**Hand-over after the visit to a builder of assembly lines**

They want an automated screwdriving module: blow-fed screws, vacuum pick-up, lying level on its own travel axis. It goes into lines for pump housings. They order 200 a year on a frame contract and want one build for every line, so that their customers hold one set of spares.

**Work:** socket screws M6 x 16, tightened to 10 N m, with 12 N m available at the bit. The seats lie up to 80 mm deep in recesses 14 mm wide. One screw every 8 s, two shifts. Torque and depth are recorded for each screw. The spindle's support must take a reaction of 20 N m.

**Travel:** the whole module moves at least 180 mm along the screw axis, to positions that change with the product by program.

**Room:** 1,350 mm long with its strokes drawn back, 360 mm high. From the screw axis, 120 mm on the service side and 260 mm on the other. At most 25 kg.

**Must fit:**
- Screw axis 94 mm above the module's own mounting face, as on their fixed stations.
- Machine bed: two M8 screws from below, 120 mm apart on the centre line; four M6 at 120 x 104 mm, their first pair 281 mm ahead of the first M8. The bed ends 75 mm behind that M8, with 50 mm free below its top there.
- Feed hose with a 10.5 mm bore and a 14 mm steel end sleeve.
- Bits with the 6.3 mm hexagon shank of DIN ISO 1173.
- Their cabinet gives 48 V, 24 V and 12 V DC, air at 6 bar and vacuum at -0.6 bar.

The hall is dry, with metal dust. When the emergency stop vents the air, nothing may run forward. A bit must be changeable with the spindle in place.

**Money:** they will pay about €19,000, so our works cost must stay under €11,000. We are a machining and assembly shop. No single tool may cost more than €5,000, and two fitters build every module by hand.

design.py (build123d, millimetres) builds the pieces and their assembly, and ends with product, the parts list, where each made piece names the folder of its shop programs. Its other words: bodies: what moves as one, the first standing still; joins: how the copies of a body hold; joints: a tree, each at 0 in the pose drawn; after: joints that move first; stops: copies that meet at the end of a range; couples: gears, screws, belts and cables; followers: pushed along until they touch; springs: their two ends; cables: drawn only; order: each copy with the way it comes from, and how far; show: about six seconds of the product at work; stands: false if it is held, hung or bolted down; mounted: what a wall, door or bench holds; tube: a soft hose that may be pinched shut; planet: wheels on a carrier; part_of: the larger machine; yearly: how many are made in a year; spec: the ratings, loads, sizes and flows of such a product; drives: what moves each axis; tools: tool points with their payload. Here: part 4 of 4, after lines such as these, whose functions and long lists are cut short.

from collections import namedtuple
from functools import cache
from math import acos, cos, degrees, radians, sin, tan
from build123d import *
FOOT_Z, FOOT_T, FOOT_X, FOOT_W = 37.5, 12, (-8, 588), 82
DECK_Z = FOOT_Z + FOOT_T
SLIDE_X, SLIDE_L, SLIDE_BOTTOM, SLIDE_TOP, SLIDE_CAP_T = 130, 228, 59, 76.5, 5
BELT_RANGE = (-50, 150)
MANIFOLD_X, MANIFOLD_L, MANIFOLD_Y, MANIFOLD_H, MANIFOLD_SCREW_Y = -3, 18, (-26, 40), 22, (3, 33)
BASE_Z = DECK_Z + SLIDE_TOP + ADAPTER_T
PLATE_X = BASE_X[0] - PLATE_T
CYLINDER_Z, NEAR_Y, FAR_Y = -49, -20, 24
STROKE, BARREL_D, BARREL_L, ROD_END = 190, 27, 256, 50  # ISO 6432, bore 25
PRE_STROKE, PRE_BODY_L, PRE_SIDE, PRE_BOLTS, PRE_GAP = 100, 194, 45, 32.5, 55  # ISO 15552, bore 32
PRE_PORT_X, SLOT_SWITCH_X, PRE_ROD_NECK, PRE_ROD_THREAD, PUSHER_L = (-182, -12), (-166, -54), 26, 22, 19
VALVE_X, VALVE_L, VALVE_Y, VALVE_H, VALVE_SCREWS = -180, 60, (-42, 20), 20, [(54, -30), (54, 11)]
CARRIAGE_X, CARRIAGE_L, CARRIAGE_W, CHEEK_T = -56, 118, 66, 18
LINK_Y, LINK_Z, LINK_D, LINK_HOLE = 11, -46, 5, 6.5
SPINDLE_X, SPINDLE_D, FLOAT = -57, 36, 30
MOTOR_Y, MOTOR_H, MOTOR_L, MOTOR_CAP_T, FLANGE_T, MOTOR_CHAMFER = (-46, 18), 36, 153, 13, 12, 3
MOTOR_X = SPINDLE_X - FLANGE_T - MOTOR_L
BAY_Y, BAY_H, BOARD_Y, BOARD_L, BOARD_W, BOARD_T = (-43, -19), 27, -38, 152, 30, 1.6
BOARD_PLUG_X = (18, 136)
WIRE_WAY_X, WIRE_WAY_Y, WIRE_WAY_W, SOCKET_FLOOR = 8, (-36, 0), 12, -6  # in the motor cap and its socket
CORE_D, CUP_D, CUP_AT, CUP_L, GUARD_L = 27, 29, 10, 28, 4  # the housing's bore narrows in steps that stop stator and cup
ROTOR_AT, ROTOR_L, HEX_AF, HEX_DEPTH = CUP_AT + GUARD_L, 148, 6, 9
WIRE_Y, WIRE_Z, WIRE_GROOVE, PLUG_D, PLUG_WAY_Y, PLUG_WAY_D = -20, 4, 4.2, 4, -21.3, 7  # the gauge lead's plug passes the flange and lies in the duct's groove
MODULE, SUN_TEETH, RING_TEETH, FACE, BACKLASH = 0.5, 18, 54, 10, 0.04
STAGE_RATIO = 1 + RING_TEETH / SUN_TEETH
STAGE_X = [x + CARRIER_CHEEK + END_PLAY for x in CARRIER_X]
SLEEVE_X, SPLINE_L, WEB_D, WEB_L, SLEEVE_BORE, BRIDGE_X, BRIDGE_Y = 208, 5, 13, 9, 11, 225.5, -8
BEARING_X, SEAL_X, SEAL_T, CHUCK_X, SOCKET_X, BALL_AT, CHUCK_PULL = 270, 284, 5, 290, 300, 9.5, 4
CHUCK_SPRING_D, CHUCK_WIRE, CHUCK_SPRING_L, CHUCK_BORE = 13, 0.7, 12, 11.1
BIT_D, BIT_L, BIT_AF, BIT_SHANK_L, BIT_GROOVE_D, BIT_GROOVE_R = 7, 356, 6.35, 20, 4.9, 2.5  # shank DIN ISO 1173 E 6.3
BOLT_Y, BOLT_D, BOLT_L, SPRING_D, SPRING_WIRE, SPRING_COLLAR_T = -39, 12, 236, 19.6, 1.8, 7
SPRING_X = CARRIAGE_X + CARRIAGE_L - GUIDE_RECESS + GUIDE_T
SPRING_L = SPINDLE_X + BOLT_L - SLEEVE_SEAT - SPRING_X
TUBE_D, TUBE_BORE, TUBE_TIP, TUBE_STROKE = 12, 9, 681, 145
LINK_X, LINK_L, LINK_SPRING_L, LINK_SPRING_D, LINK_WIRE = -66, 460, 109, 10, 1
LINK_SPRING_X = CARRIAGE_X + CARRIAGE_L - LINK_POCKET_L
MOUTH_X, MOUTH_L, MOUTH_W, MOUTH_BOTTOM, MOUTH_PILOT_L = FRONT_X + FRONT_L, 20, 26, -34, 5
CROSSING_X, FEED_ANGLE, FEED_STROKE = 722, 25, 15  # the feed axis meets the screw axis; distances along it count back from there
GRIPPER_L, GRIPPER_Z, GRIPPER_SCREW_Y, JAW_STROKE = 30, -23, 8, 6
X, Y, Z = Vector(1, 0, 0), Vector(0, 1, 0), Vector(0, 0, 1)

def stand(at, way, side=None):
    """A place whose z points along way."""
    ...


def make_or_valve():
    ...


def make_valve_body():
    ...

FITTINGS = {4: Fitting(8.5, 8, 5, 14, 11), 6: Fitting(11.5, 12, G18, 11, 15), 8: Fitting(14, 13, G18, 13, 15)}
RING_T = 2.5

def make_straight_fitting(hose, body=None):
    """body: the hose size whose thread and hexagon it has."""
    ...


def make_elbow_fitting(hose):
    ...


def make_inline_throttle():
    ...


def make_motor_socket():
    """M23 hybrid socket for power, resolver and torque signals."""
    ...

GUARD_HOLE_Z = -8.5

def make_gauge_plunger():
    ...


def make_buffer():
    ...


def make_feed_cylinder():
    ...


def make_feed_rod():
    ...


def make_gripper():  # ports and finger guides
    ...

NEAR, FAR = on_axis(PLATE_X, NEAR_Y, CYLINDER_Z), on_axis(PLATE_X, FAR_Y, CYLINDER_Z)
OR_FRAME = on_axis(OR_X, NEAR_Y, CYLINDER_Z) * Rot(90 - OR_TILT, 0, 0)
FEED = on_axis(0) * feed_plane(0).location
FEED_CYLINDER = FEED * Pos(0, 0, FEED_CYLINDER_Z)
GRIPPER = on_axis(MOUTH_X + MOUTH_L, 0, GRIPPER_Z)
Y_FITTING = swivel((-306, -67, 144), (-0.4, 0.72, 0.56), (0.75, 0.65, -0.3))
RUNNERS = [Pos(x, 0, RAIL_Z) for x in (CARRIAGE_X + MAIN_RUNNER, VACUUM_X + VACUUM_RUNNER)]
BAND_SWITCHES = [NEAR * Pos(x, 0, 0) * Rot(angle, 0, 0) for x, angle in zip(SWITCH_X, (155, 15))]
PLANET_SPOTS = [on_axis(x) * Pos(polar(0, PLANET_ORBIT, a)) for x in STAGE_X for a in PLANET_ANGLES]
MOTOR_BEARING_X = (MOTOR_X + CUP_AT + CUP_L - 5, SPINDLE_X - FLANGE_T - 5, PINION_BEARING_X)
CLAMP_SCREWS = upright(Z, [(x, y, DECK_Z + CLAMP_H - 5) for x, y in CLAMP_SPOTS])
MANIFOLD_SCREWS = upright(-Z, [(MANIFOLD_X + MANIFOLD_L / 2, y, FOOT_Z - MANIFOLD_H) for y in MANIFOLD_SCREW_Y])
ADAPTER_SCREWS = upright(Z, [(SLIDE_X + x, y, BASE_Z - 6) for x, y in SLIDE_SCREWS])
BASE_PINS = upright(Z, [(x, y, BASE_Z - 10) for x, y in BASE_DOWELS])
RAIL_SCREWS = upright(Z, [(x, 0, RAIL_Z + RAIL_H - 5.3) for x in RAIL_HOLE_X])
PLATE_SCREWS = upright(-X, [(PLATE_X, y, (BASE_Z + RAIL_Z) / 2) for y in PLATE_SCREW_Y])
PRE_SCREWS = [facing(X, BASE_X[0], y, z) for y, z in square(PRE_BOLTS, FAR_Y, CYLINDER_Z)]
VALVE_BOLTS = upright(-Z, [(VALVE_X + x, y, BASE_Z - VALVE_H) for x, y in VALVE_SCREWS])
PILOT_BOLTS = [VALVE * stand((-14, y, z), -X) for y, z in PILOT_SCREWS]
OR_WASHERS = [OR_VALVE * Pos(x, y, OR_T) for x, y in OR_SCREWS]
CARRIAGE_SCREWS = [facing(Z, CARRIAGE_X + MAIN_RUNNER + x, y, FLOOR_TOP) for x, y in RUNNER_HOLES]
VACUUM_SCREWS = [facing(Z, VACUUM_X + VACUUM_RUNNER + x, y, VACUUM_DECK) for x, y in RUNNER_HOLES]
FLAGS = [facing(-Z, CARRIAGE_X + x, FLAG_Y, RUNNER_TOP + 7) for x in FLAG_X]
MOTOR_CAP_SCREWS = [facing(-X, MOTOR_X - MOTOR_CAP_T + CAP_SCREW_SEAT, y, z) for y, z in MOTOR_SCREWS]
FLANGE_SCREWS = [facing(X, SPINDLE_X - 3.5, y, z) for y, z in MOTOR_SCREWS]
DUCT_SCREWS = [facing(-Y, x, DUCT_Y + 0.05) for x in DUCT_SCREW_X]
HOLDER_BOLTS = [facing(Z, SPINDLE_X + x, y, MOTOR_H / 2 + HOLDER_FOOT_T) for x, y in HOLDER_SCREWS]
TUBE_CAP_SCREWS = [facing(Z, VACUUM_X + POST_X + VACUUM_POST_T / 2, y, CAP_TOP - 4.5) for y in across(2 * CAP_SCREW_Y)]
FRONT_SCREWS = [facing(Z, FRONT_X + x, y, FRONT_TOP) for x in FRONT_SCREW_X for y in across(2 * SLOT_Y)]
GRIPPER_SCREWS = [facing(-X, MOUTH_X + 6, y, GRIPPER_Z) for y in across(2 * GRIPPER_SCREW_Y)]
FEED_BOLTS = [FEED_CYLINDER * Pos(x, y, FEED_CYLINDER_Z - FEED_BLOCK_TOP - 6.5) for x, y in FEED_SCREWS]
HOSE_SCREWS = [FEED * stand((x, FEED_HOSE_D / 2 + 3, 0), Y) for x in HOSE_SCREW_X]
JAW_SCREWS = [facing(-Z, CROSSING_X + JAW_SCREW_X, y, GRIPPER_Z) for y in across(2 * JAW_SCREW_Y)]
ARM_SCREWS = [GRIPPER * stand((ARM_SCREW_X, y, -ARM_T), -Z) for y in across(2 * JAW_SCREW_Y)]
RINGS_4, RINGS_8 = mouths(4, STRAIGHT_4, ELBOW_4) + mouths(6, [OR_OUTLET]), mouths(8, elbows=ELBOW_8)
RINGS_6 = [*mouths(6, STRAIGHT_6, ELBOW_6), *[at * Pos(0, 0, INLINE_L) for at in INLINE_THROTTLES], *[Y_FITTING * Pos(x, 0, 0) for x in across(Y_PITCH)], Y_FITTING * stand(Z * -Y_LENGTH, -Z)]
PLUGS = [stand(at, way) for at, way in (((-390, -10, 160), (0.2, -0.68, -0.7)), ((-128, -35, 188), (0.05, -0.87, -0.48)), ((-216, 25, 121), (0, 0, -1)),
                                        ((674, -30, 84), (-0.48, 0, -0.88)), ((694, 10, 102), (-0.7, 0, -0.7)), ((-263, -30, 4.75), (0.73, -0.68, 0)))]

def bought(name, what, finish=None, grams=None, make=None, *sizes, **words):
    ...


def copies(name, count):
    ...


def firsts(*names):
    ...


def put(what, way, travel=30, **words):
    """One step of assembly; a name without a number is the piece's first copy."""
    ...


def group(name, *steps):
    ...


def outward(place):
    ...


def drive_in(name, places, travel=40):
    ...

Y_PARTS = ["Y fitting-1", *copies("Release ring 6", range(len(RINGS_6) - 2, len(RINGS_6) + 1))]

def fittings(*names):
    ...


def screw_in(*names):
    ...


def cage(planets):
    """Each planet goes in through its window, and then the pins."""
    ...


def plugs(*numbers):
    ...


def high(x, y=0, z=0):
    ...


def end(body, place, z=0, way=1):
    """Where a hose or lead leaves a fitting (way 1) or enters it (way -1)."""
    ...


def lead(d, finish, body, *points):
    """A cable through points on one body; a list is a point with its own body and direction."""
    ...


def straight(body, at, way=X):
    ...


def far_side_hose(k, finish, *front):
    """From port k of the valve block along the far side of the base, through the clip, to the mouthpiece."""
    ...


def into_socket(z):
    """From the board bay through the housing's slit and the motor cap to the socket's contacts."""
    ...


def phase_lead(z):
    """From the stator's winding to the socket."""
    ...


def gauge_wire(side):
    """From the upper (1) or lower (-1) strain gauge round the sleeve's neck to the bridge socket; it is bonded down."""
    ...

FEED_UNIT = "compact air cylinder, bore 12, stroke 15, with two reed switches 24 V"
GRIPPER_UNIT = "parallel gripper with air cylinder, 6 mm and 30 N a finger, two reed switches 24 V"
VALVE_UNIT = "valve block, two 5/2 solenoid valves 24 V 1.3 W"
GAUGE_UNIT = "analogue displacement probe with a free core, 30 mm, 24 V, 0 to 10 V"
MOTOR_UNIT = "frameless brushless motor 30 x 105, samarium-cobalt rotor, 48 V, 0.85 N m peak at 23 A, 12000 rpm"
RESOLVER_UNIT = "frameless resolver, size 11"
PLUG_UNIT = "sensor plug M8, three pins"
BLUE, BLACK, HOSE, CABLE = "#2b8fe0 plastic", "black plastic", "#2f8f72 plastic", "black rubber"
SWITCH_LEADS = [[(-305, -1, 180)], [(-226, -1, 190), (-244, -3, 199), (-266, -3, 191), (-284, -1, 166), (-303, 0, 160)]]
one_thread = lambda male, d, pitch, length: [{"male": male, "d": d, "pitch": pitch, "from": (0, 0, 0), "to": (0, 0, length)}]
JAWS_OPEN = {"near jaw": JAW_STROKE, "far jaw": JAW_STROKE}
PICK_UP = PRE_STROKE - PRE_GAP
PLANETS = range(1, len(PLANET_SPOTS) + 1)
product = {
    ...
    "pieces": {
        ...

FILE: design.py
        **bought("OR valve", "OR valve G 1/8", "#c9cac2 paint", 45, make_or_valve), **bought("Saddle spacer", "spacer sleeve 4.3 x 7 x 5", "zinc steel"),
        **bought("Valve block", VALVE_UNIT, "aluminium", 160, make_valve_body), **bought("Valve coils", VALVE_UNIT, BLACK, 110),
        **bought("Motor stator", MOTOR_UNIT, "copper", 300), **bought("Motor rotor", MOTOR_UNIT, "steel", 110),
        **bought("Resolver stator", RESOLVER_UNIT, "steel", 38), **bought("Resolver rotor", RESOLVER_UNIT, "steel", 9),
        **bought("Motor socket", "hybrid socket M23, four power contacts 30 A and twelve signal contacts", "nickel", 55, make_motor_socket), **bought("Dust cap", "dust cap for an M23 socket", "#9c2f2a plastic", 3, material="LDPE"),
        **bought("Strain gauge", "foil strain gauge, half bridge 350 ohm", "copper"),
        **bought("Chuck circlip", "circlip DIN 471 11 x 1", "blackened steel", flexible=True),
        **bought("Bore circlip", "bore snap ring SB 19, without lugs", "blackened steel", flexible=True), **bought("Chuck washer", "shim DIN 988 11 x 17 x 1", "steel"),
        **bought("Lip seal", "lip seal 12 x 24 x 5", "black rubber", material="rubber NBR"), **bought("Bit seal", "rotary lip seal 7 x 11 x 3, carbon-filled PTFE, dry running", BLACK, material="PTFE"),
        **bought("Suction seal", "ORING 4x2", "black rubber", material="rubber NBR"),
        **bought("Return buffer", "buffer ring 12 x 23 x 5", "black rubber", material="rubber NBR"), **bought("Buffer", "stop buffer 12 x 22, M8", BLACK, 12, make_buffer),
        **bought("Stop screw", "low-head screw DIN 7984 M8 x 12", "zinc steel", threads=one_thread(True, 8, 1.25, -12)),
        **bought("Depth gauge", GAUGE_UNIT, "aluminium", 40), **bought("Gauge head", GAUGE_UNIT, BLACK, 12), **bought("Gauge clip", GAUGE_UNIT, BLACK, 3),
        **bought("Gauge socket", GAUGE_UNIT, "nickel", 3), **bought("Gauge plunger", GAUGE_UNIT, "stainless steel", 8, make_gauge_plunger),
        **bought("Feed cylinder", FEED_UNIT, "aluminium", 70, make_feed_cylinder), **bought("Feed rod", FEED_UNIT, "chrome", 10, make_feed_rod),
        **bought("Gripper", GRIPPER_UNIT, "#3a3a3c paint", 55, make_gripper), **bought("Gripper finger", GRIPPER_UNIT, "#5b4a40 paint", 11),

        **bought("Fitting 4", "push-in fitting, 4 mm hose", "nickel", 4, make_straight_fitting, 4), **bought("Elbow 4", "push-in fitting, 4 mm hose", BLACK, 5, make_elbow_fitting, 4),
        **bought("Fitting 6", "push-in fitting, 6 mm hose", "nickel", 9, make_straight_fitting, 6), **bought("Elbow 6", "push-in fitting, 6 mm hose", BLACK, 12, make_elbow_fitting, 6),
        **bought("Pilot fitting 4", "push-in fitting, 4 mm hose", "nickel", 9, make_straight_fitting, 4, 6),
        **bought("Y fitting", "push-in fitting, 6 mm hose", BLACK, 8), **bought("Inline throttle 6", "push-in fitting, 6 mm hose", BLACK, 16, make_inline_throttle),
        **bought("Elbow 8", "push-in fitting, 8 mm hose", BLACK, 15, make_elbow_fitting, 8),
        **{k: v for hose in FITTINGS for k, v in bought(f"Release ring {hose}", f"push-in fitting, {hose} mm hose", BLUE, 0.3).items()},
        **bought("Sensor plug", PLUG_UNIT, BLACK, 3), **bought("Plug nut", PLUG_UNIT, "nickel", 3),
    },
    "bodies": {
        "frame": firsts("Foot plate", "Belt axis"),
        "module": [*firsts("Axis slide", "Adapter plate", "Base", "Rail", "Hose clip", "Clip screw", "Rear plate", "Stroke cylinder", "Cylinder nut", "Rear throttle", "Front throttle",
                           "Valve saddle", "Valve bracket", "OR valve", "OR valve nut", "Saddle spacer", "Saddle screw", "Pre-stroke cylinder", "Valve block", "Valve coils",
                           "Front bracket", "Stop screw", "Earth screw", "Tube guide", "Mouthpiece dowel", "Mouthpiece", "Feed cylinder", "Gripper"),
                   *copies("Slide cap", 2), *copies("Adapter screw", 6), *copies("Side stud", 4), *copies("Base dowel", 2), *copies("Base screw", 5), *copies("Rail screw", len(RAIL_SCREWS)), *copies("Plate screw", 4),
                   *copies("Band switch", 2), *copies("Valve washer", 2), *copies("OR valve screw", 2), *copies("Slot switch", 2), *copies("Cylinder screw", 4), *copies("Valve screw", 2), *copies("Pilot screw", 2),
                   *copies("Slot nut", 2), *copies("Bracket screw", 4), *copies("Feed cylinder screw", 4), *copies("Gripper screw", 2), *copies("Jaw dowel", (9, 10)), *Y_PARTS, *plugs(*range(1, len(PLUGS) + 1)),
                   *fittings(*copies("Fitting 4", range(5, 11)), *copies("Fitting 6", (2, 3, 4)), "Pilot fitting 4-1", *copies("Elbow 4", (2, 3, 4)), *copies("Elbow 6", 2), *copies("Inline throttle 6", 2), "Elbow 8-1")],
        "carriage": [*firsts("Main carriage", "Runner block", "Stroke rod", "Rod nut", "Rod coupling", "Coupling nut", "Gauge plunger"),
                     *copies("Runner cap", 2), *copies("Carriage screw", 4), *copies("Spindle bush", 2), *copies("Bolt guide", 2), *copies("Guide screw", 4), *copies("Switch pin", 2)],
        "pusher": [*firsts("Pre-stroke rod", "Pusher"), "Rod nut-2"],
        "spindle": [*firsts("Rear tube", "Motor housing", "Motor cap", "Motor socket", "Dust cap", "Motor flange", "Resolver cup", "Resolver stator", "Motor stator", "Tail bearing outer",
                            "Torque board", "Bearing collar", "Gear tube", "Torque sleeve", "Output case", "Bore circlip", "Lip seal", "Nose cap", "Cable duct", "Guide bolt", "Return buffer",
                            "End-load spring", "Stop sleeve", "Spring collar", "Bolt nut", "Gauge holder", "Depth gauge", "Gauge head", "Gauge socket", "Gauge clip",
                            "Gauge set screw", "Rotor guard", "Wave washer", "Ring gear", "Bridge socket", "Bridge plug", "Thrust washer", "Output wave washer"),
                    *copies("Motor cap screw", 4), *copies("Flange screw", 4), *copies("Rotor bearing outer", 2), *copies("Output bearing outer", 2), *copies("Strain gauge", 2),
                    *copies("Duct screw", 3), *copies("Holder screw", 2), *copies("Coupling ring", 2), *copies("Key pin", 5), *copies("Cone screw", 2)],
        "rotor": [*firsts("Rotor shaft", "Motor rotor", "Resolver rotor", "Tail bearing inner", "Drive shaft", "Sun pinion"), *copies("Rotor bearing inner", 2)],
        "carrier": [*firsts("Planet carrier", "Second sun"), *copies("Planet pin", 3), *copies("Needle cage", 3)],
        "bit": [*firsts("Output shaft", "Bit", "Thrust bearing", "Chuck washer", "Chuck spring", "Chuck ball", "Chuck circlip"),
                "Planet carrier-2", *copies("Planet pin", (4, 5, 6)), *copies("Needle cage", (4, 5, 6)), *copies("Output bearing inner", 2)],
        "chuck sleeve": ["Chuck sleeve-1"],
        **{f"planet {k}": [f"Planet-{k}"] for k in PLANETS},
        "tube": [*firsts("Vacuum carriage", "Tube cap", "Tube head", "Bit bush", "Bit seal", "Suction seal", "Vacuum tube", "Buffer", "Link rod", "Link spring", "Link collar", "Collar set screw"),
                 "Runner block-2", *copies("Runner cap", (3, 4)), "Key pin-6", *copies("Vacuum carriage screw", 4), *copies("Tube cap screw", 2), *copies("Link nut", 3), *fittings("Elbow 8-2")],
        "feed": [*firsts("Feed tube", "Feed yoke", "Feed rod", "Yoke screw", "Yoke set screw"), *copies("Hose set screw", 2)],
        "near jaw": [*firsts("Near jaw", "Gripper finger", "Jaw arm", "Jaw screw", "Arm screw"), *copies("Jaw dowel", 4)],
        "far jaw": ["Far jaw-1", "Gripper finger-2", "Jaw arm-2", "Jaw screw-2", "Arm screw-2", *copies("Jaw dowel", range(5, 9))],
    },
    # Screws, set screws, coupling rings and the motor socket get medium threadlocker, which is not listed as a join
    "joins": [
        *[[pin, "Adapter plate-1", "press"] for pin in copies("Base dowel", 2)], *[[pin, "Main carriage-1", "press"] for pin in copies("Switch pin", 2)],
        *[[bush, "Main carriage-1", "glue"] for bush in copies("Spindle bush", 2)], *[[band, "Stroke cylinder-1", "clamp"] for band in copies("Band switch", 2)],
        *[[f"Planet pin-{k}", f"Planet carrier-{1 if k <= 3 else 2}", "press"] for k in PLANETS], ["Planet carrier-2", "Output shaft-1", "press"],
        *[[pin, seat, "press"] for pin, seat in zip(copies("Key pin", 6), firsts("Rear tube", "Gear tube", "Gear tube", "Output case", "Motor flange", "Vacuum carriage"))],
        *[[pin, seat, "press"] for pin, seat in zip(copies("Jaw dowel", 10), ["Jaw arm-1"] * 4 + ["Jaw arm-2"] * 4 + ["Mouthpiece-1"] * 2)],
        *[[cap, "Belt axis-1", "press"] for cap in copies("Pulley cap", 3)],
        *[[foil, "Torque sleeve-1", "glue"] for foil in copies("Strain gauge", 2)],
        *[[f"Output bearing inner-{k}", "Output shaft-1", "press"] for k in (1, 2)],
        *[[f"{a}-1", f"{b}-1", how] for a, b, how in (
            ("Valve saddle", "Stroke cylinder", "clamp"), ("Motor stator", "Motor housing", "glue"), ("Resolver cup", "Motor housing", "glue"), ("Resolver stator", "Resolver cup", "glue"),
            ("Motor rotor", "Rotor shaft", "glue"), ("Resolver rotor", "Rotor shaft", "glue"), ("Tail bearing inner", "Rotor shaft", "press"), ("Rotor bearing inner", "Rotor shaft", "press"),
            ("Rotor guard", "Resolver cup", "press"), ("Second sun", "Planet carrier", "press"), ("Bit seal", "Tube head", "press"), ("Lip seal", "Output case", "press"), ("Dust cap", "Motor socket", "press"),
            ("Bridge socket", "Torque sleeve", "glue"), ("Bridge plug", "Bridge socket", "press"), ("Stop sleeve", "Spring collar", "glue"), ("Return buffer", "Guide bolt", "press"), ("Bit bush", "Tube head", "press"),
            ("Vacuum tube", "Tube head", "press"), ("Tube head", "Tube cap", "clamp"), ("Mouthpiece dowel", "Front bracket", "press"))],
        ["Rotor bearing inner-2", "Sun pinion-1", "press"],
    ],
    "joints": [
        {"name": "belt axis", "type": "slide", "on": "frame", "moves": "module", "at": (SLIDE_X + SLIDE_L / 2, 0, DECK_Z + 50), "axis": X, "range": BELT_RANGE},
        {"name": "spindle stroke", "type": "slide", "on": "module", "moves": "carriage", "at": RUNNERS[0].position, "axis": X, "range": (0, STROKE), "after": JAWS_OPEN},
        # Over its last 45 mm the pusher itself moves the carriage, against the stroke cylinder
        {"name": "pre-stroke", "type": "slide", "on": "module", "moves": "pusher", "at": FAR.position, "axis": X, "range": (0, PRE_STROKE), "after": {"spindle stroke": PICK_UP}},
        {"name": "tube stroke", "type": "slide", "on": "module", "moves": "tube", "at": RUNNERS[1].position, "axis": X, "range": (0, TUBE_STROKE)},
        {"name": "float", "type": "slide", "on": "carriage", "moves": "spindle", "at": high(CARRIAGE_X + CARRIAGE_L / 2), "axis": X, "range": (-FLOAT, 0)},
        {"name": "bit", "type": "hinge", "on": "spindle", "moves": "bit", "at": high(BEARING_X + 6), "axis": X},
        {"name": "carrier", "type": "hinge", "on": "spindle", "moves": "carrier", "at": high(STAGE_X[0] + FACE), "axis": X},
        {"name": "rotor", "type": "hinge", "on": "spindle", "moves": "rotor", "at": high(MOTOR_BEARING_X[1]), "axis": X},
        *[{"name": f"planet {k}", "type": "hinge", "on": "carrier" if k <= 3 else "bit", "moves": f"planet {k}", "at": at.position + X * FACE / 2, "axis": X} for k, at in zip(PLANETS, PLANET_SPOTS)],
        {"name": "chuck", "type": "slide", "on": "bit", "moves": "chuck sleeve", "at": high(SOCKET_X), "axis": X, "range": (-CHUCK_PULL, 0)},
        # The controller advances the feed tube only while the vacuum tube is back
        {"name": "feed", "type": "slide", "on": "module", "moves": "feed", "at": (FEED * Pos(-80, 0, 0)).position, "axis": Plane(FEED).x_dir, "range": (0, FEED_STROKE)},
        *[{"name": f"{side} jaw", "type": "slide", "on": "module", "moves": f"{side} jaw", "at": (GRIPPER * Pos(GRIPPER_L - 6, 0, 0)).position, "axis": way, "range": (0, JAW_STROKE)}
          for side, way in (("near", -Y), ("far", Y))],
    ],
    "stops": [
        {"joint": "float", "at": 0, "between": ["Return buffer-1", "Bolt guide-1"]}, {"joint": "float", "at": -FLOAT, "between": ["Stop sleeve-1", "Bolt guide-2"]},
        {"joint": "tube stroke", "at": TUBE_STROKE, "between": ["Buffer-1", "Stop screw-1"]},
        {"joint": "chuck", "at": 0, "between": ["Chuck sleeve-1", "Chuck circlip-1"]}, {"joint": "chuck", "at": -CHUCK_PULL, "between": ["Chuck sleeve-1", "Chuck washer-1"]},
    ],
    "couples": [
        {"follows": "carrier", "drive": "bit", "ratio": STAGE_RATIO, "between": ["Second sun-1", "Planet-4"], "planet": True},
        {"follows": "rotor", "drive": "carrier", "ratio": STAGE_RATIO, "between": ["Sun pinion-1", "Planet-1"], "planet": True},
        *[{"follows": f"planet {k}", "drive": "carrier" if k <= 3 else "bit", "ratio": -RING_TEETH / SUN_TEETH, "between": [f"Planet-{k}", "Ring gear-1"], "planet": True} for k in PLANETS],
    ],
    "followers": [{"joint": "tube stroke", "between": ["Link nut-1", "Main carriage-1"], "toward": 1}],
    "springs": [
        {"copy": "End-load spring-1", "from": ["carriage", high(SPRING_X, BOLT_Y)], "to": ["spindle", high(SPRING_X + SPRING_L, BOLT_Y)]},
        {"copy": "Link spring-1", "from": ["carriage", high(LINK_SPRING_X, LINK_Y, LINK_Z)], "to": ["tube", high(LINK_SPRING_X + LINK_SPRING_L, LINK_Y, LINK_Z)]},
        {"copy": "Chuck spring-1", "from": ["bit", high(CHUCK_X + 1)], "to": ["chuck sleeve", high(CHUCK_X + 1 + CHUCK_SPRING_L)]},
    ],
    "drives": [
        {"joint": "belt axis", "by": ["Belt axis-1", "Axis slide-1"], "rated": 130, "peak": 350, "speed": 1000},
        {"joint": "spindle stroke", "by": ["Stroke cylinder-1", "Stroke rod-1"], "rated": 247, "peak": 295, "speed": 400},
        {"joint": "pre-stroke", "by": ["Pre-stroke cylinder-1", "Pre-stroke rod-1"], "rated": 415, "peak": 483, "speed": 300},
        {"joint": "bit", "by": ["Motor stator-1", "Motor rotor-1"], "rated": 2.5, "peak": 12, "speed": 4500},  # 0.85 N m, 16 to 1, 92% with the planets on needles
        {"joint": "feed", "by": ["Feed cylinder-1", "Feed rod-1"], "rated": 51, "peak": 68, "speed": 150},
        *[{"joint": f"{side} jaw", "by": ["Gripper-1", f"Gripper finger-{k}"], "rated": 20, "peak": 30, "speed": 60} for k, side in ((1, "near"), (2, "far"))],
    ],
    "tools": [{"on": "Bit-1", "at": high(SOCKET_X + BIT_L), "payload_kg": 0.006}],
    # Supply, all from the host machine's cabinet, which fuses each rail; no mains reaches the module:
    #   servo amplifier 48 V, 23 A peak -> motor socket -> three phases of the spindle's stator; the resolver returns through the same socket
    #     the resolver's angle to the magnets is measured on the test stand, and kept with the torque calibration in the board's memory
    #   12 V, 30 mA -> motor socket -> torque board -> 5 V for the strain gauges; torque and identity return through the socket
    #     the gauge lead is plugged into the board before that slides in, is threaded through the flange, and is plugged into the bridge socket through the gear tube's window
    #   servo amplifier 48 V, 20 A peak -> socket on the axis motor (motor and encoder)
    #   24 V, 0.5 A -> the same socket -> the axis motor's brake, which closes when this is cut
    #   24 V, 0.3 A -> six M8 plugs: one for each band switch, one for both valve coils, and one each for the two reed switches
    #     of pre-stroke cylinder, feed cylinder and gripper; the depth gauge has its own M8 socket
    # Air, 6 bar. The host's hoses go into the open fittings when the module is built in:
    #   advance -> Y fitting -> rear throttle, and one inlet of the OR valve; return -> 6 mm elbow on the front throttle
    #   pre-stroke -> both fittings of the far cylinder, and the OR valve's other inlet; its outlet -> 4 mm pilot hose -> the elbow that opens the pilot check valve
    #   supply -> 8 mm elbow of the valve block -> feed cylinder and gripper -> exhaust throttle; supply -> manifold -> the host's blow air and ejector
    #   vacuum, -0.6 bar -> elbow on the vacuum carriage
    # The Y fitting hangs on its two hoses, which its collets grip.
    # The host guards the moving parts. Its emergency stop cuts both amplifiers and the brake's 24 V, and vents the air; the brake then stops the module, and the pilot check valve keeps the carriage from running forward.
    "cables": [
        lead(6, HOSE, "module", end("module", RINGS_6[1], RING_T), (-346, -47, 185), (-324, -56, 177), end("module", RINGS_6[-3], RING_T, -1)),
        lead(6, HOSE, "module", end("module", RINGS_6[2], -6), end("module", RINGS_6[-2], -6, -1)),
        lead(4, "clear", "module", end("module", RINGS_4[-1], RING_T), straight("module", (-276, -46, 232)), straight("module", (-257, -66, 205), (0.1, -0.6, -0.8)),
             straight("module", (-243, -83, 164), (1, -0.2, -0.3)), end("module", RINGS_4[11], RING_T, -1)),  # the pilot hose, of natural polyurethane
        lead(6, HOSE, "frame", end("frame", RINGS_6[0], RING_T), (MANIFOLD_X + MANIFOLD_L / 2, 92, FOOT_Z - MANIFOLD_H / 2)),
        far_side_hose(0, BLUE, (530, 57, 160), (578, 57, 205), (596, 54, 246), (618, 42, 268), end("module", RINGS_4[13], RING_T, -1)),
        far_side_hose(1, BLACK, (527, 56, 165), (574, 56, 210), (590, 52, 250), (603, 36, 279), end("module", RINGS_4[12], RING_T, -1)),
        far_side_hose(2, BLACK, straight("module", (620, 52, 135)), (672, 52, 148), (684, 51, 196), end("module", RINGS_4[9], RING_T, -1)),
        far_side_hose(3, BLUE, straight("module", (615, 50, 140)), (666, 47, 153), (674, 47, 198), end("module", RINGS_4[8], RING_T, -1)),
        lead(3, CABLE, "module", end("module", BAND_SWITCHES[0] * stand((-14, 0, BARREL_D / 2 + 2.6), -X)), (-409, -24, 158), (-400, -24, 143), (-380, -30, 133), (-351, -36, 136), (-327, -40, 155),
             (-319, -41, 180), (-321, -34, 203), (-342, -18, 219), (-369, -6, 215), (-387, 1, 195), (-392, 0, 174), end("module", PLUGS[0])),
        lead(3, CABLE, "module", end("module", BAND_SWITCHES[1] * stand((12, 0, BARREL_D / 2 + 2.6), X)), (-165, -22, 208), (-150, -18, 211), (-133, -18, 204), end("module", PLUGS[1])),
        lead(3, CABLE, "module", straight("module", (VALVE_X - 22, 17, BASE_Z - 12), Y), (-201, 33, 132), (-207, 38, 144), (-215, 28, 141), end("module", PLUGS[2])),
        *[lead(2.5, CABLE, "module", straight("module", high(PLATE_X + x, FAR_Y - 20, CYLINDER_Z), -X), *way_down, (-321 + 3 * k, 0, 159 - 4 * k), (-338 + 3 * k, 0, 130), (-348 + 3 * k, 0, 101),
               straight("module", (-325 + 3 * k, 22, 32), (0.6, 0, -0.8)), end("module", PLUGS[5])) for k, (x, way_down) in enumerate(zip(SLOT_SWITCH_X, SWITCH_LEADS))],
        lead(3, CABLE, "module", straight("module", high(672, 8, GRIPPER_Z - 10), -Z), (666, 6, 176), (652, -8, 156), (662, -28, 147), (688, -32, 134), (690, -31, 112), end("module", PLUGS[3])),
        lead(2, "#c8c8c4 plastic", "module", end("module", FEED_CYLINDER * stand((-95, MOUTH_W / 2 - 1, 6.5), Y)), (636, 34, 292), (610, 46, 265), (587, 46, 240), (568, 44, 210),
             (564, 42, 187), (583, 38, 176), (627, 34, 170), (655, 26, 164), (682, 8, 140), (704, 6, 122), end("module", PLUGS[4])),
        *map(phase_lead, (-3, -1.1, 0.8)),
        lead(2, BLACK, "spindle", straight("spindle", high(MOTOR_X + ROTOR_AT, 0, GUARD_HOLE_Z), -X), straight("spindle", high(MOTOR_X + CUP_AT - 1, 0, GUARD_HOLE_Z), -X),
             straight("spindle", high(MOTOR_X - 6, 2, -4), -X), straight("spindle", high(MOTOR_X - MOTOR_CAP_T + SOCKET_FLOOR, 2, -4), -X)),
        lead(2, BLACK, "spindle", straight("spindle", high(MOTOR_X + BOARD_PLUG_X[0], BOARD_Y + 6, 2.9), Y), straight("spindle", high(MOTOR_X + 11, -24, 2.9), -X), *into_socket(2.9)),
        lead(2, BLACK, "spindle", straight("spindle", high(MOTOR_X + BOARD_PLUG_X[1], BOARD_Y + 6, WIRE_Z), Y), straight("spindle", high(MOTOR_X + MOTOR_L - 4, WIRE_Y - 1, WIRE_Z)),
             straight("spindle", high(SPINDLE_X + 10, WIRE_Y, WIRE_Z)), straight("spindle", high(BRIDGE_X - PLUG_D / 2, WIRE_Y, WIRE_Z))),
        *map(gauge_wire, (1, -1)),
    ],
    "order": [
        group("foot", put("Foot plate", None), put("Manifold", -Z), drive_in("Manifold screw", MANIFOLD_SCREWS), put("Blanking plug", -Y, 8),
              *screw_in(*copies("Fitting 4", 4), "Fitting 6-1", "Elbow 4-1")),
        put("@foot", None),
        put(["Belt axis", "Axis belt", "Axis slide", *copies("Slide cap", 2), "Axis gearbox", "Axis motor"], Z), put(copies("Pulley cap", 2), -Y), put("Pulley cap-3", Y),
        put(copies("Profile clamp", 2), -Y), put(copies("Profile clamp", (3, 4)), Y), drive_in("Clamp screw", CLAMP_SCREWS),
        put("Adapter plate", Z), drive_in("Adapter screw", ADAPTER_SCREWS), put(copies("Side stud", 4), -Y, 12), drive_in("Base dowel", BASE_PINS),
        put("Base", Z), put(copies("Base screw", 3), Z), put(copies("Base screw", (4, 5)), -Z), put("Rail", Z), drive_in("Rail screw", RAIL_SCREWS), put("Hose clip", Z), put("Clip screw", Z),
        put(["Runner block-1", *copies("Runner cap", 2)], -X, 170),
        group("carriage", put("Main carriage", None), put("Spindle bush-1", -X), put("Spindle bush-2", X), put("Bolt guide-1", -X), put("Bolt guide-2", X),
              put(copies("Guide screw", 2), -X), put(copies("Guide screw", (3, 4)), X), drive_in("Switch pin", FLAGS)),
        put("@carriage", Z), drive_in("Carriage screw", CARRIAGE_SCREWS, 100),
        put("Link rod", X, 140), put("Link nut-1", -X), put("Link nut-2", -X), put("Link spring", X, 360), put("Link collar", X, 290), put("Collar set screw", Z, 8), put("Link nut-3", X),
        group("tube", put("Tube head", None), put("Bit bush", -X), put("Bit seal", -X), put("Vacuum tube", X)),
        group("vacuum carriage", put(["Runner block-2", *copies("Runner cap", (3, 4))], None), put("Vacuum carriage", Z), drive_in("Vacuum carriage screw", VACUUM_SCREWS), put("Buffer", X), *screw_in("Elbow 8-2"),
              put("Key pin-6", Z), put("Suction seal", Z), put("@tube", Z), put("Tube cap", Z), drive_in("Tube cap screw", TUBE_CAP_SCREWS)),
        put("@vacuum carriage", X, 270),
        group("stroke cylinder", put(["Stroke cylinder", "Stroke rod"], None), put("Band switch-2", -X, 260), put("Valve saddle", -X, 170), put("Band switch-1", -X, 70),
              put("Rear throttle", -Y, 8), put("Front throttle", -Y, 8), *screw_in("Fitting 6-2", "Elbow 4-2", "Elbow 6-1")),
        group("rear plate", put("Rear plate", None), put(["Pre-stroke cylinder", "Pre-stroke rod", *copies("Slot switch", 2)], -X, 50), drive_in("Cylinder screw", PRE_SCREWS),
              put("Rod nut-2", X), put("Pusher", X),
              put("@stroke cylinder", -X, 60), put("Cylinder nut", X, 50), put("Rod nut", X), put("Rod coupling", X), put("Coupling nut", X)),
        put("@rear plate", -X), drive_in("Plate screw", PLATE_SCREWS, 22), *screw_in("Elbow 6-2", "Inline throttle 6-1"),
        group("valves", put(["Valve block", "Valve coils"], None), drive_in("Pilot screw", PILOT_BOLTS), *screw_in(*copies("Fitting 4", range(5, 9)), "Inline throttle 6-2", "Elbow 8-1")),
        put("@valves", -Z), drive_in("Valve screw", VALVE_BOLTS),
        group("rotor", put("Rotor shaft", None), put("Motor rotor", -X, 140), put(["Rotor bearing inner", "Rotor bearing outer"], X), put(["Tail bearing inner", "Tail bearing outer"], -X, 35)),
        group("cup", put("Resolver cup", None), put("Resolver stator", -X), put("Wave washer", X)),
        group("cap", put("Motor cap", None), put("Motor socket", -X), put("Dust cap", -X)),
        group("flange", put("Motor flange", None), put("Key pin-5", Y, 10)),
        group("rear tube", put("Rear tube", None), put("Key pin-1", -Y, 10)),
        group("pinion", put("Sun pinion", None), put(["Rotor bearing inner-2", "Rotor bearing outer-2"], -X)),
        group("bearing collar", put("Bearing collar", None), put("@pinion", -X, 60), put("Bore circlip", -X)),
        *[group(f"planet {k}", put(f"Planet-{k}", None), put(f"Needle cage-{k}", -X)) for k in PLANETS],
        group("first stage", put("Planet carrier-1", None), put("Second sun", X), *cage((1, 2, 3))),
        group("second stage", put("Planet carrier-2", None), *cage((4, 5, 6))),
        group("sleeve", put("Torque sleeve", None), put("Strain gauge-1", Z), put("Strain gauge-2", -Z), put("Bridge socket", -Y)),
        group("output shaft", put("Output shaft", None), *[put([f"Output bearing inner-{k}", f"Output bearing outer-{k}"], X, 60) for k in (1, 2)], put(["Thrust bearing", "Thrust washer"], -X, 75)),
        group("output", put("Output case", None), put("Output wave washer", -X, 40), put("@output shaft", -X, 80), put("Key pin-4", -Y, 10), put("Lip seal", X, 50)),
        group("gearbox", put("Gear tube", None), put("Key pin-3", -Y, 10), put("@sleeve", X, 50), put("Coupling ring-2", X), put("@output", X, 75),
              put("Ring gear", -X, 75), put("@second stage", -X, 70), put("@first stage", -X, 65), put("Key pin-2", -Y, 10)),
        group("spindle", put("Motor housing", None), put("@cup", X, 160), put("Motor stator", X, 130), put("@rotor", X, 160), put("Torque board", X, 160),
              put("@flange", X), drive_in("Flange screw", FLANGE_SCREWS), put("Resolver rotor", -X), put("Rotor guard", -X), put("@cap", -X), drive_in("Motor cap screw", MOTOR_CAP_SCREWS),
              put("@rear tube", X), put("Cone screw-1", Z, 8), put("Cone screw-2", -Z, 8), put("Drive shaft", X, 220),
              put("Coupling ring-1", X), put("@bearing collar", X, 40), put("@gearbox", X, 45), put("Bridge plug", -Y, 15),
              put("Chuck washer", X, 40), put("Chuck spring", X, 40), put("Bit", X), put("Chuck ball", Z, 8), put("Chuck sleeve", X, 370), put("Chuck circlip", X, 350), put("Nose cap", X, 380),
              put("Cable duct", -Y), drive_in("Duct screw", DUCT_SCREWS), put("Guide bolt", X), put("Return buffer", X, 260), put("Gauge holder", Z), drive_in("Holder screw", HOLDER_BOLTS)),
        put("@spindle", -X, 720), put("End-load spring", X, 140),
        group("collar", put("Spring collar", None), put("Stop sleeve", -X)), put("@collar", X, 110), put("Bolt nut", X),
        put(["Depth gauge", "Gauge head", "Gauge socket", "Gauge clip", "Gauge plunger"], -X, 60), put("Gauge set screw", Y, 8),
        *[put(name, outward(OR_FRAME)) for name in ("Valve bracket", "Saddle spacer", "Saddle screw", "OR valve")], drive_in("Valve washer", OR_WASHERS),
        put("OR valve nut", X), drive_in("OR valve screw", OR_WASHERS), *screw_in(*copies("Fitting 6", (3, 4)), "Pilot fitting 4-1"), put(Y_PARTS, -outward(Y_FITTING), 12),
        group("front bracket", put("Front bracket", None), put("Stop screw", -X), put("Earth screw", Z, 12), put("Mouthpiece dowel", X), put("Tube guide", -X, 35)),
        put(copies("Slot nut", 2), X), put("@front bracket", X, 90), drive_in("Bracket screw", FRONT_SCREWS, 110),
        *[group(f"arm {k + 1}", put(f"Jaw arm-{k + 1}", None), put(copies("Jaw dowel", (4 * k + 1, 4 * k + 2)), -Z), put(copies("Jaw dowel", (4 * k + 3, 4 * k + 4)), Z)) for k in (0, 1)],
        group("feed cylinder", put(["Feed cylinder", "Feed rod"], None), put("Feed yoke", Plane(FEED).x_dir), put("Yoke screw", Plane(FEED).x_dir, 15)),
        group("head", put("Mouthpiece", None), put(copies("Jaw dowel", (9, 10)), X), put(["Gripper", *copies("Gripper finger", 2)], X), drive_in("Gripper screw", GRIPPER_SCREWS),
              put("@arm 1", Z), put("@arm 2", Z), drive_in("Arm screw", ARM_SCREWS), put("Near jaw", Z), put("Far jaw", Z), drive_in("Jaw screw", JAW_SCREWS),
              put("@feed cylinder", outward(FEED), 50), drive_in("Feed cylinder screw", FEED_BOLTS), put("Feed tube", -Plane(FEED).x_dir, 80), put("Yoke set screw", -Y, 8),
              drive_in("Hose set screw", HOSE_SCREWS, 8), *screw_in("Fitting 4-9", "Fitting 4-10", "Elbow 4-3", "Elbow 4-4")),
        put("@head", X, 150),
        *[put(plugs(k + 1), outward(at), 10) for k, at in enumerate(PLUGS)],
    ],
    "show": [
        {"move": {"belt axis": 120, "feed": FEED_STROKE}, "seconds": 1},
        {"move": {"feed": 0}, "seconds": 0.3},
        {"move": {"pre-stroke": PRE_GAP}, "seconds": 0.3},
        {"move": {"pre-stroke": PRE_STROKE, "spindle stroke": PICK_UP}, "seconds": 0.3},
        {"move": JAWS_OPEN, "seconds": 0.3},
        {"move": {"spindle stroke": STROKE - 20, "bit": 300}, "seconds": 0.8},
        {"move": {"spindle stroke": STROKE, "float": -20, "bit": 360}, "seconds": 0.2},
        {"move": {"float": -4, "bit": 360 + 16 * 360}, "seconds": 1.4, "steady": True},
        {"move": {"spindle stroke": 0, "pre-stroke": 0, "float": 0}, "seconds": 0.9},
        {"move": {"near jaw": 0, "far jaw": 0, "belt axis": 0}, "seconds": 0.8},
    ],
    "stands": False, "mounted": ["Foot plate-1"], "part_of": "assembly machine",
    "spec": {"grams": 24800,
             "loads": [{"joint": "bit", "newton_metres": 12}, {"on": "Rear plate-1", "newtons": 490, "way": (-1, 0, 0)},
                       {"on": "Guide bolt-1", "newtons": 513, "way": (0, 0, 1), "at": high(SPINDLE_X, BOLT_Y)}],  # the module's limit of 20 N m
             "flows": [{"of": "air", "bar": 0.6, "in": high(TUBE_TIP - 2), "out": (RINGS_8[1] * Pos(0, 0, -5)).position, "bore": 3}]},
}
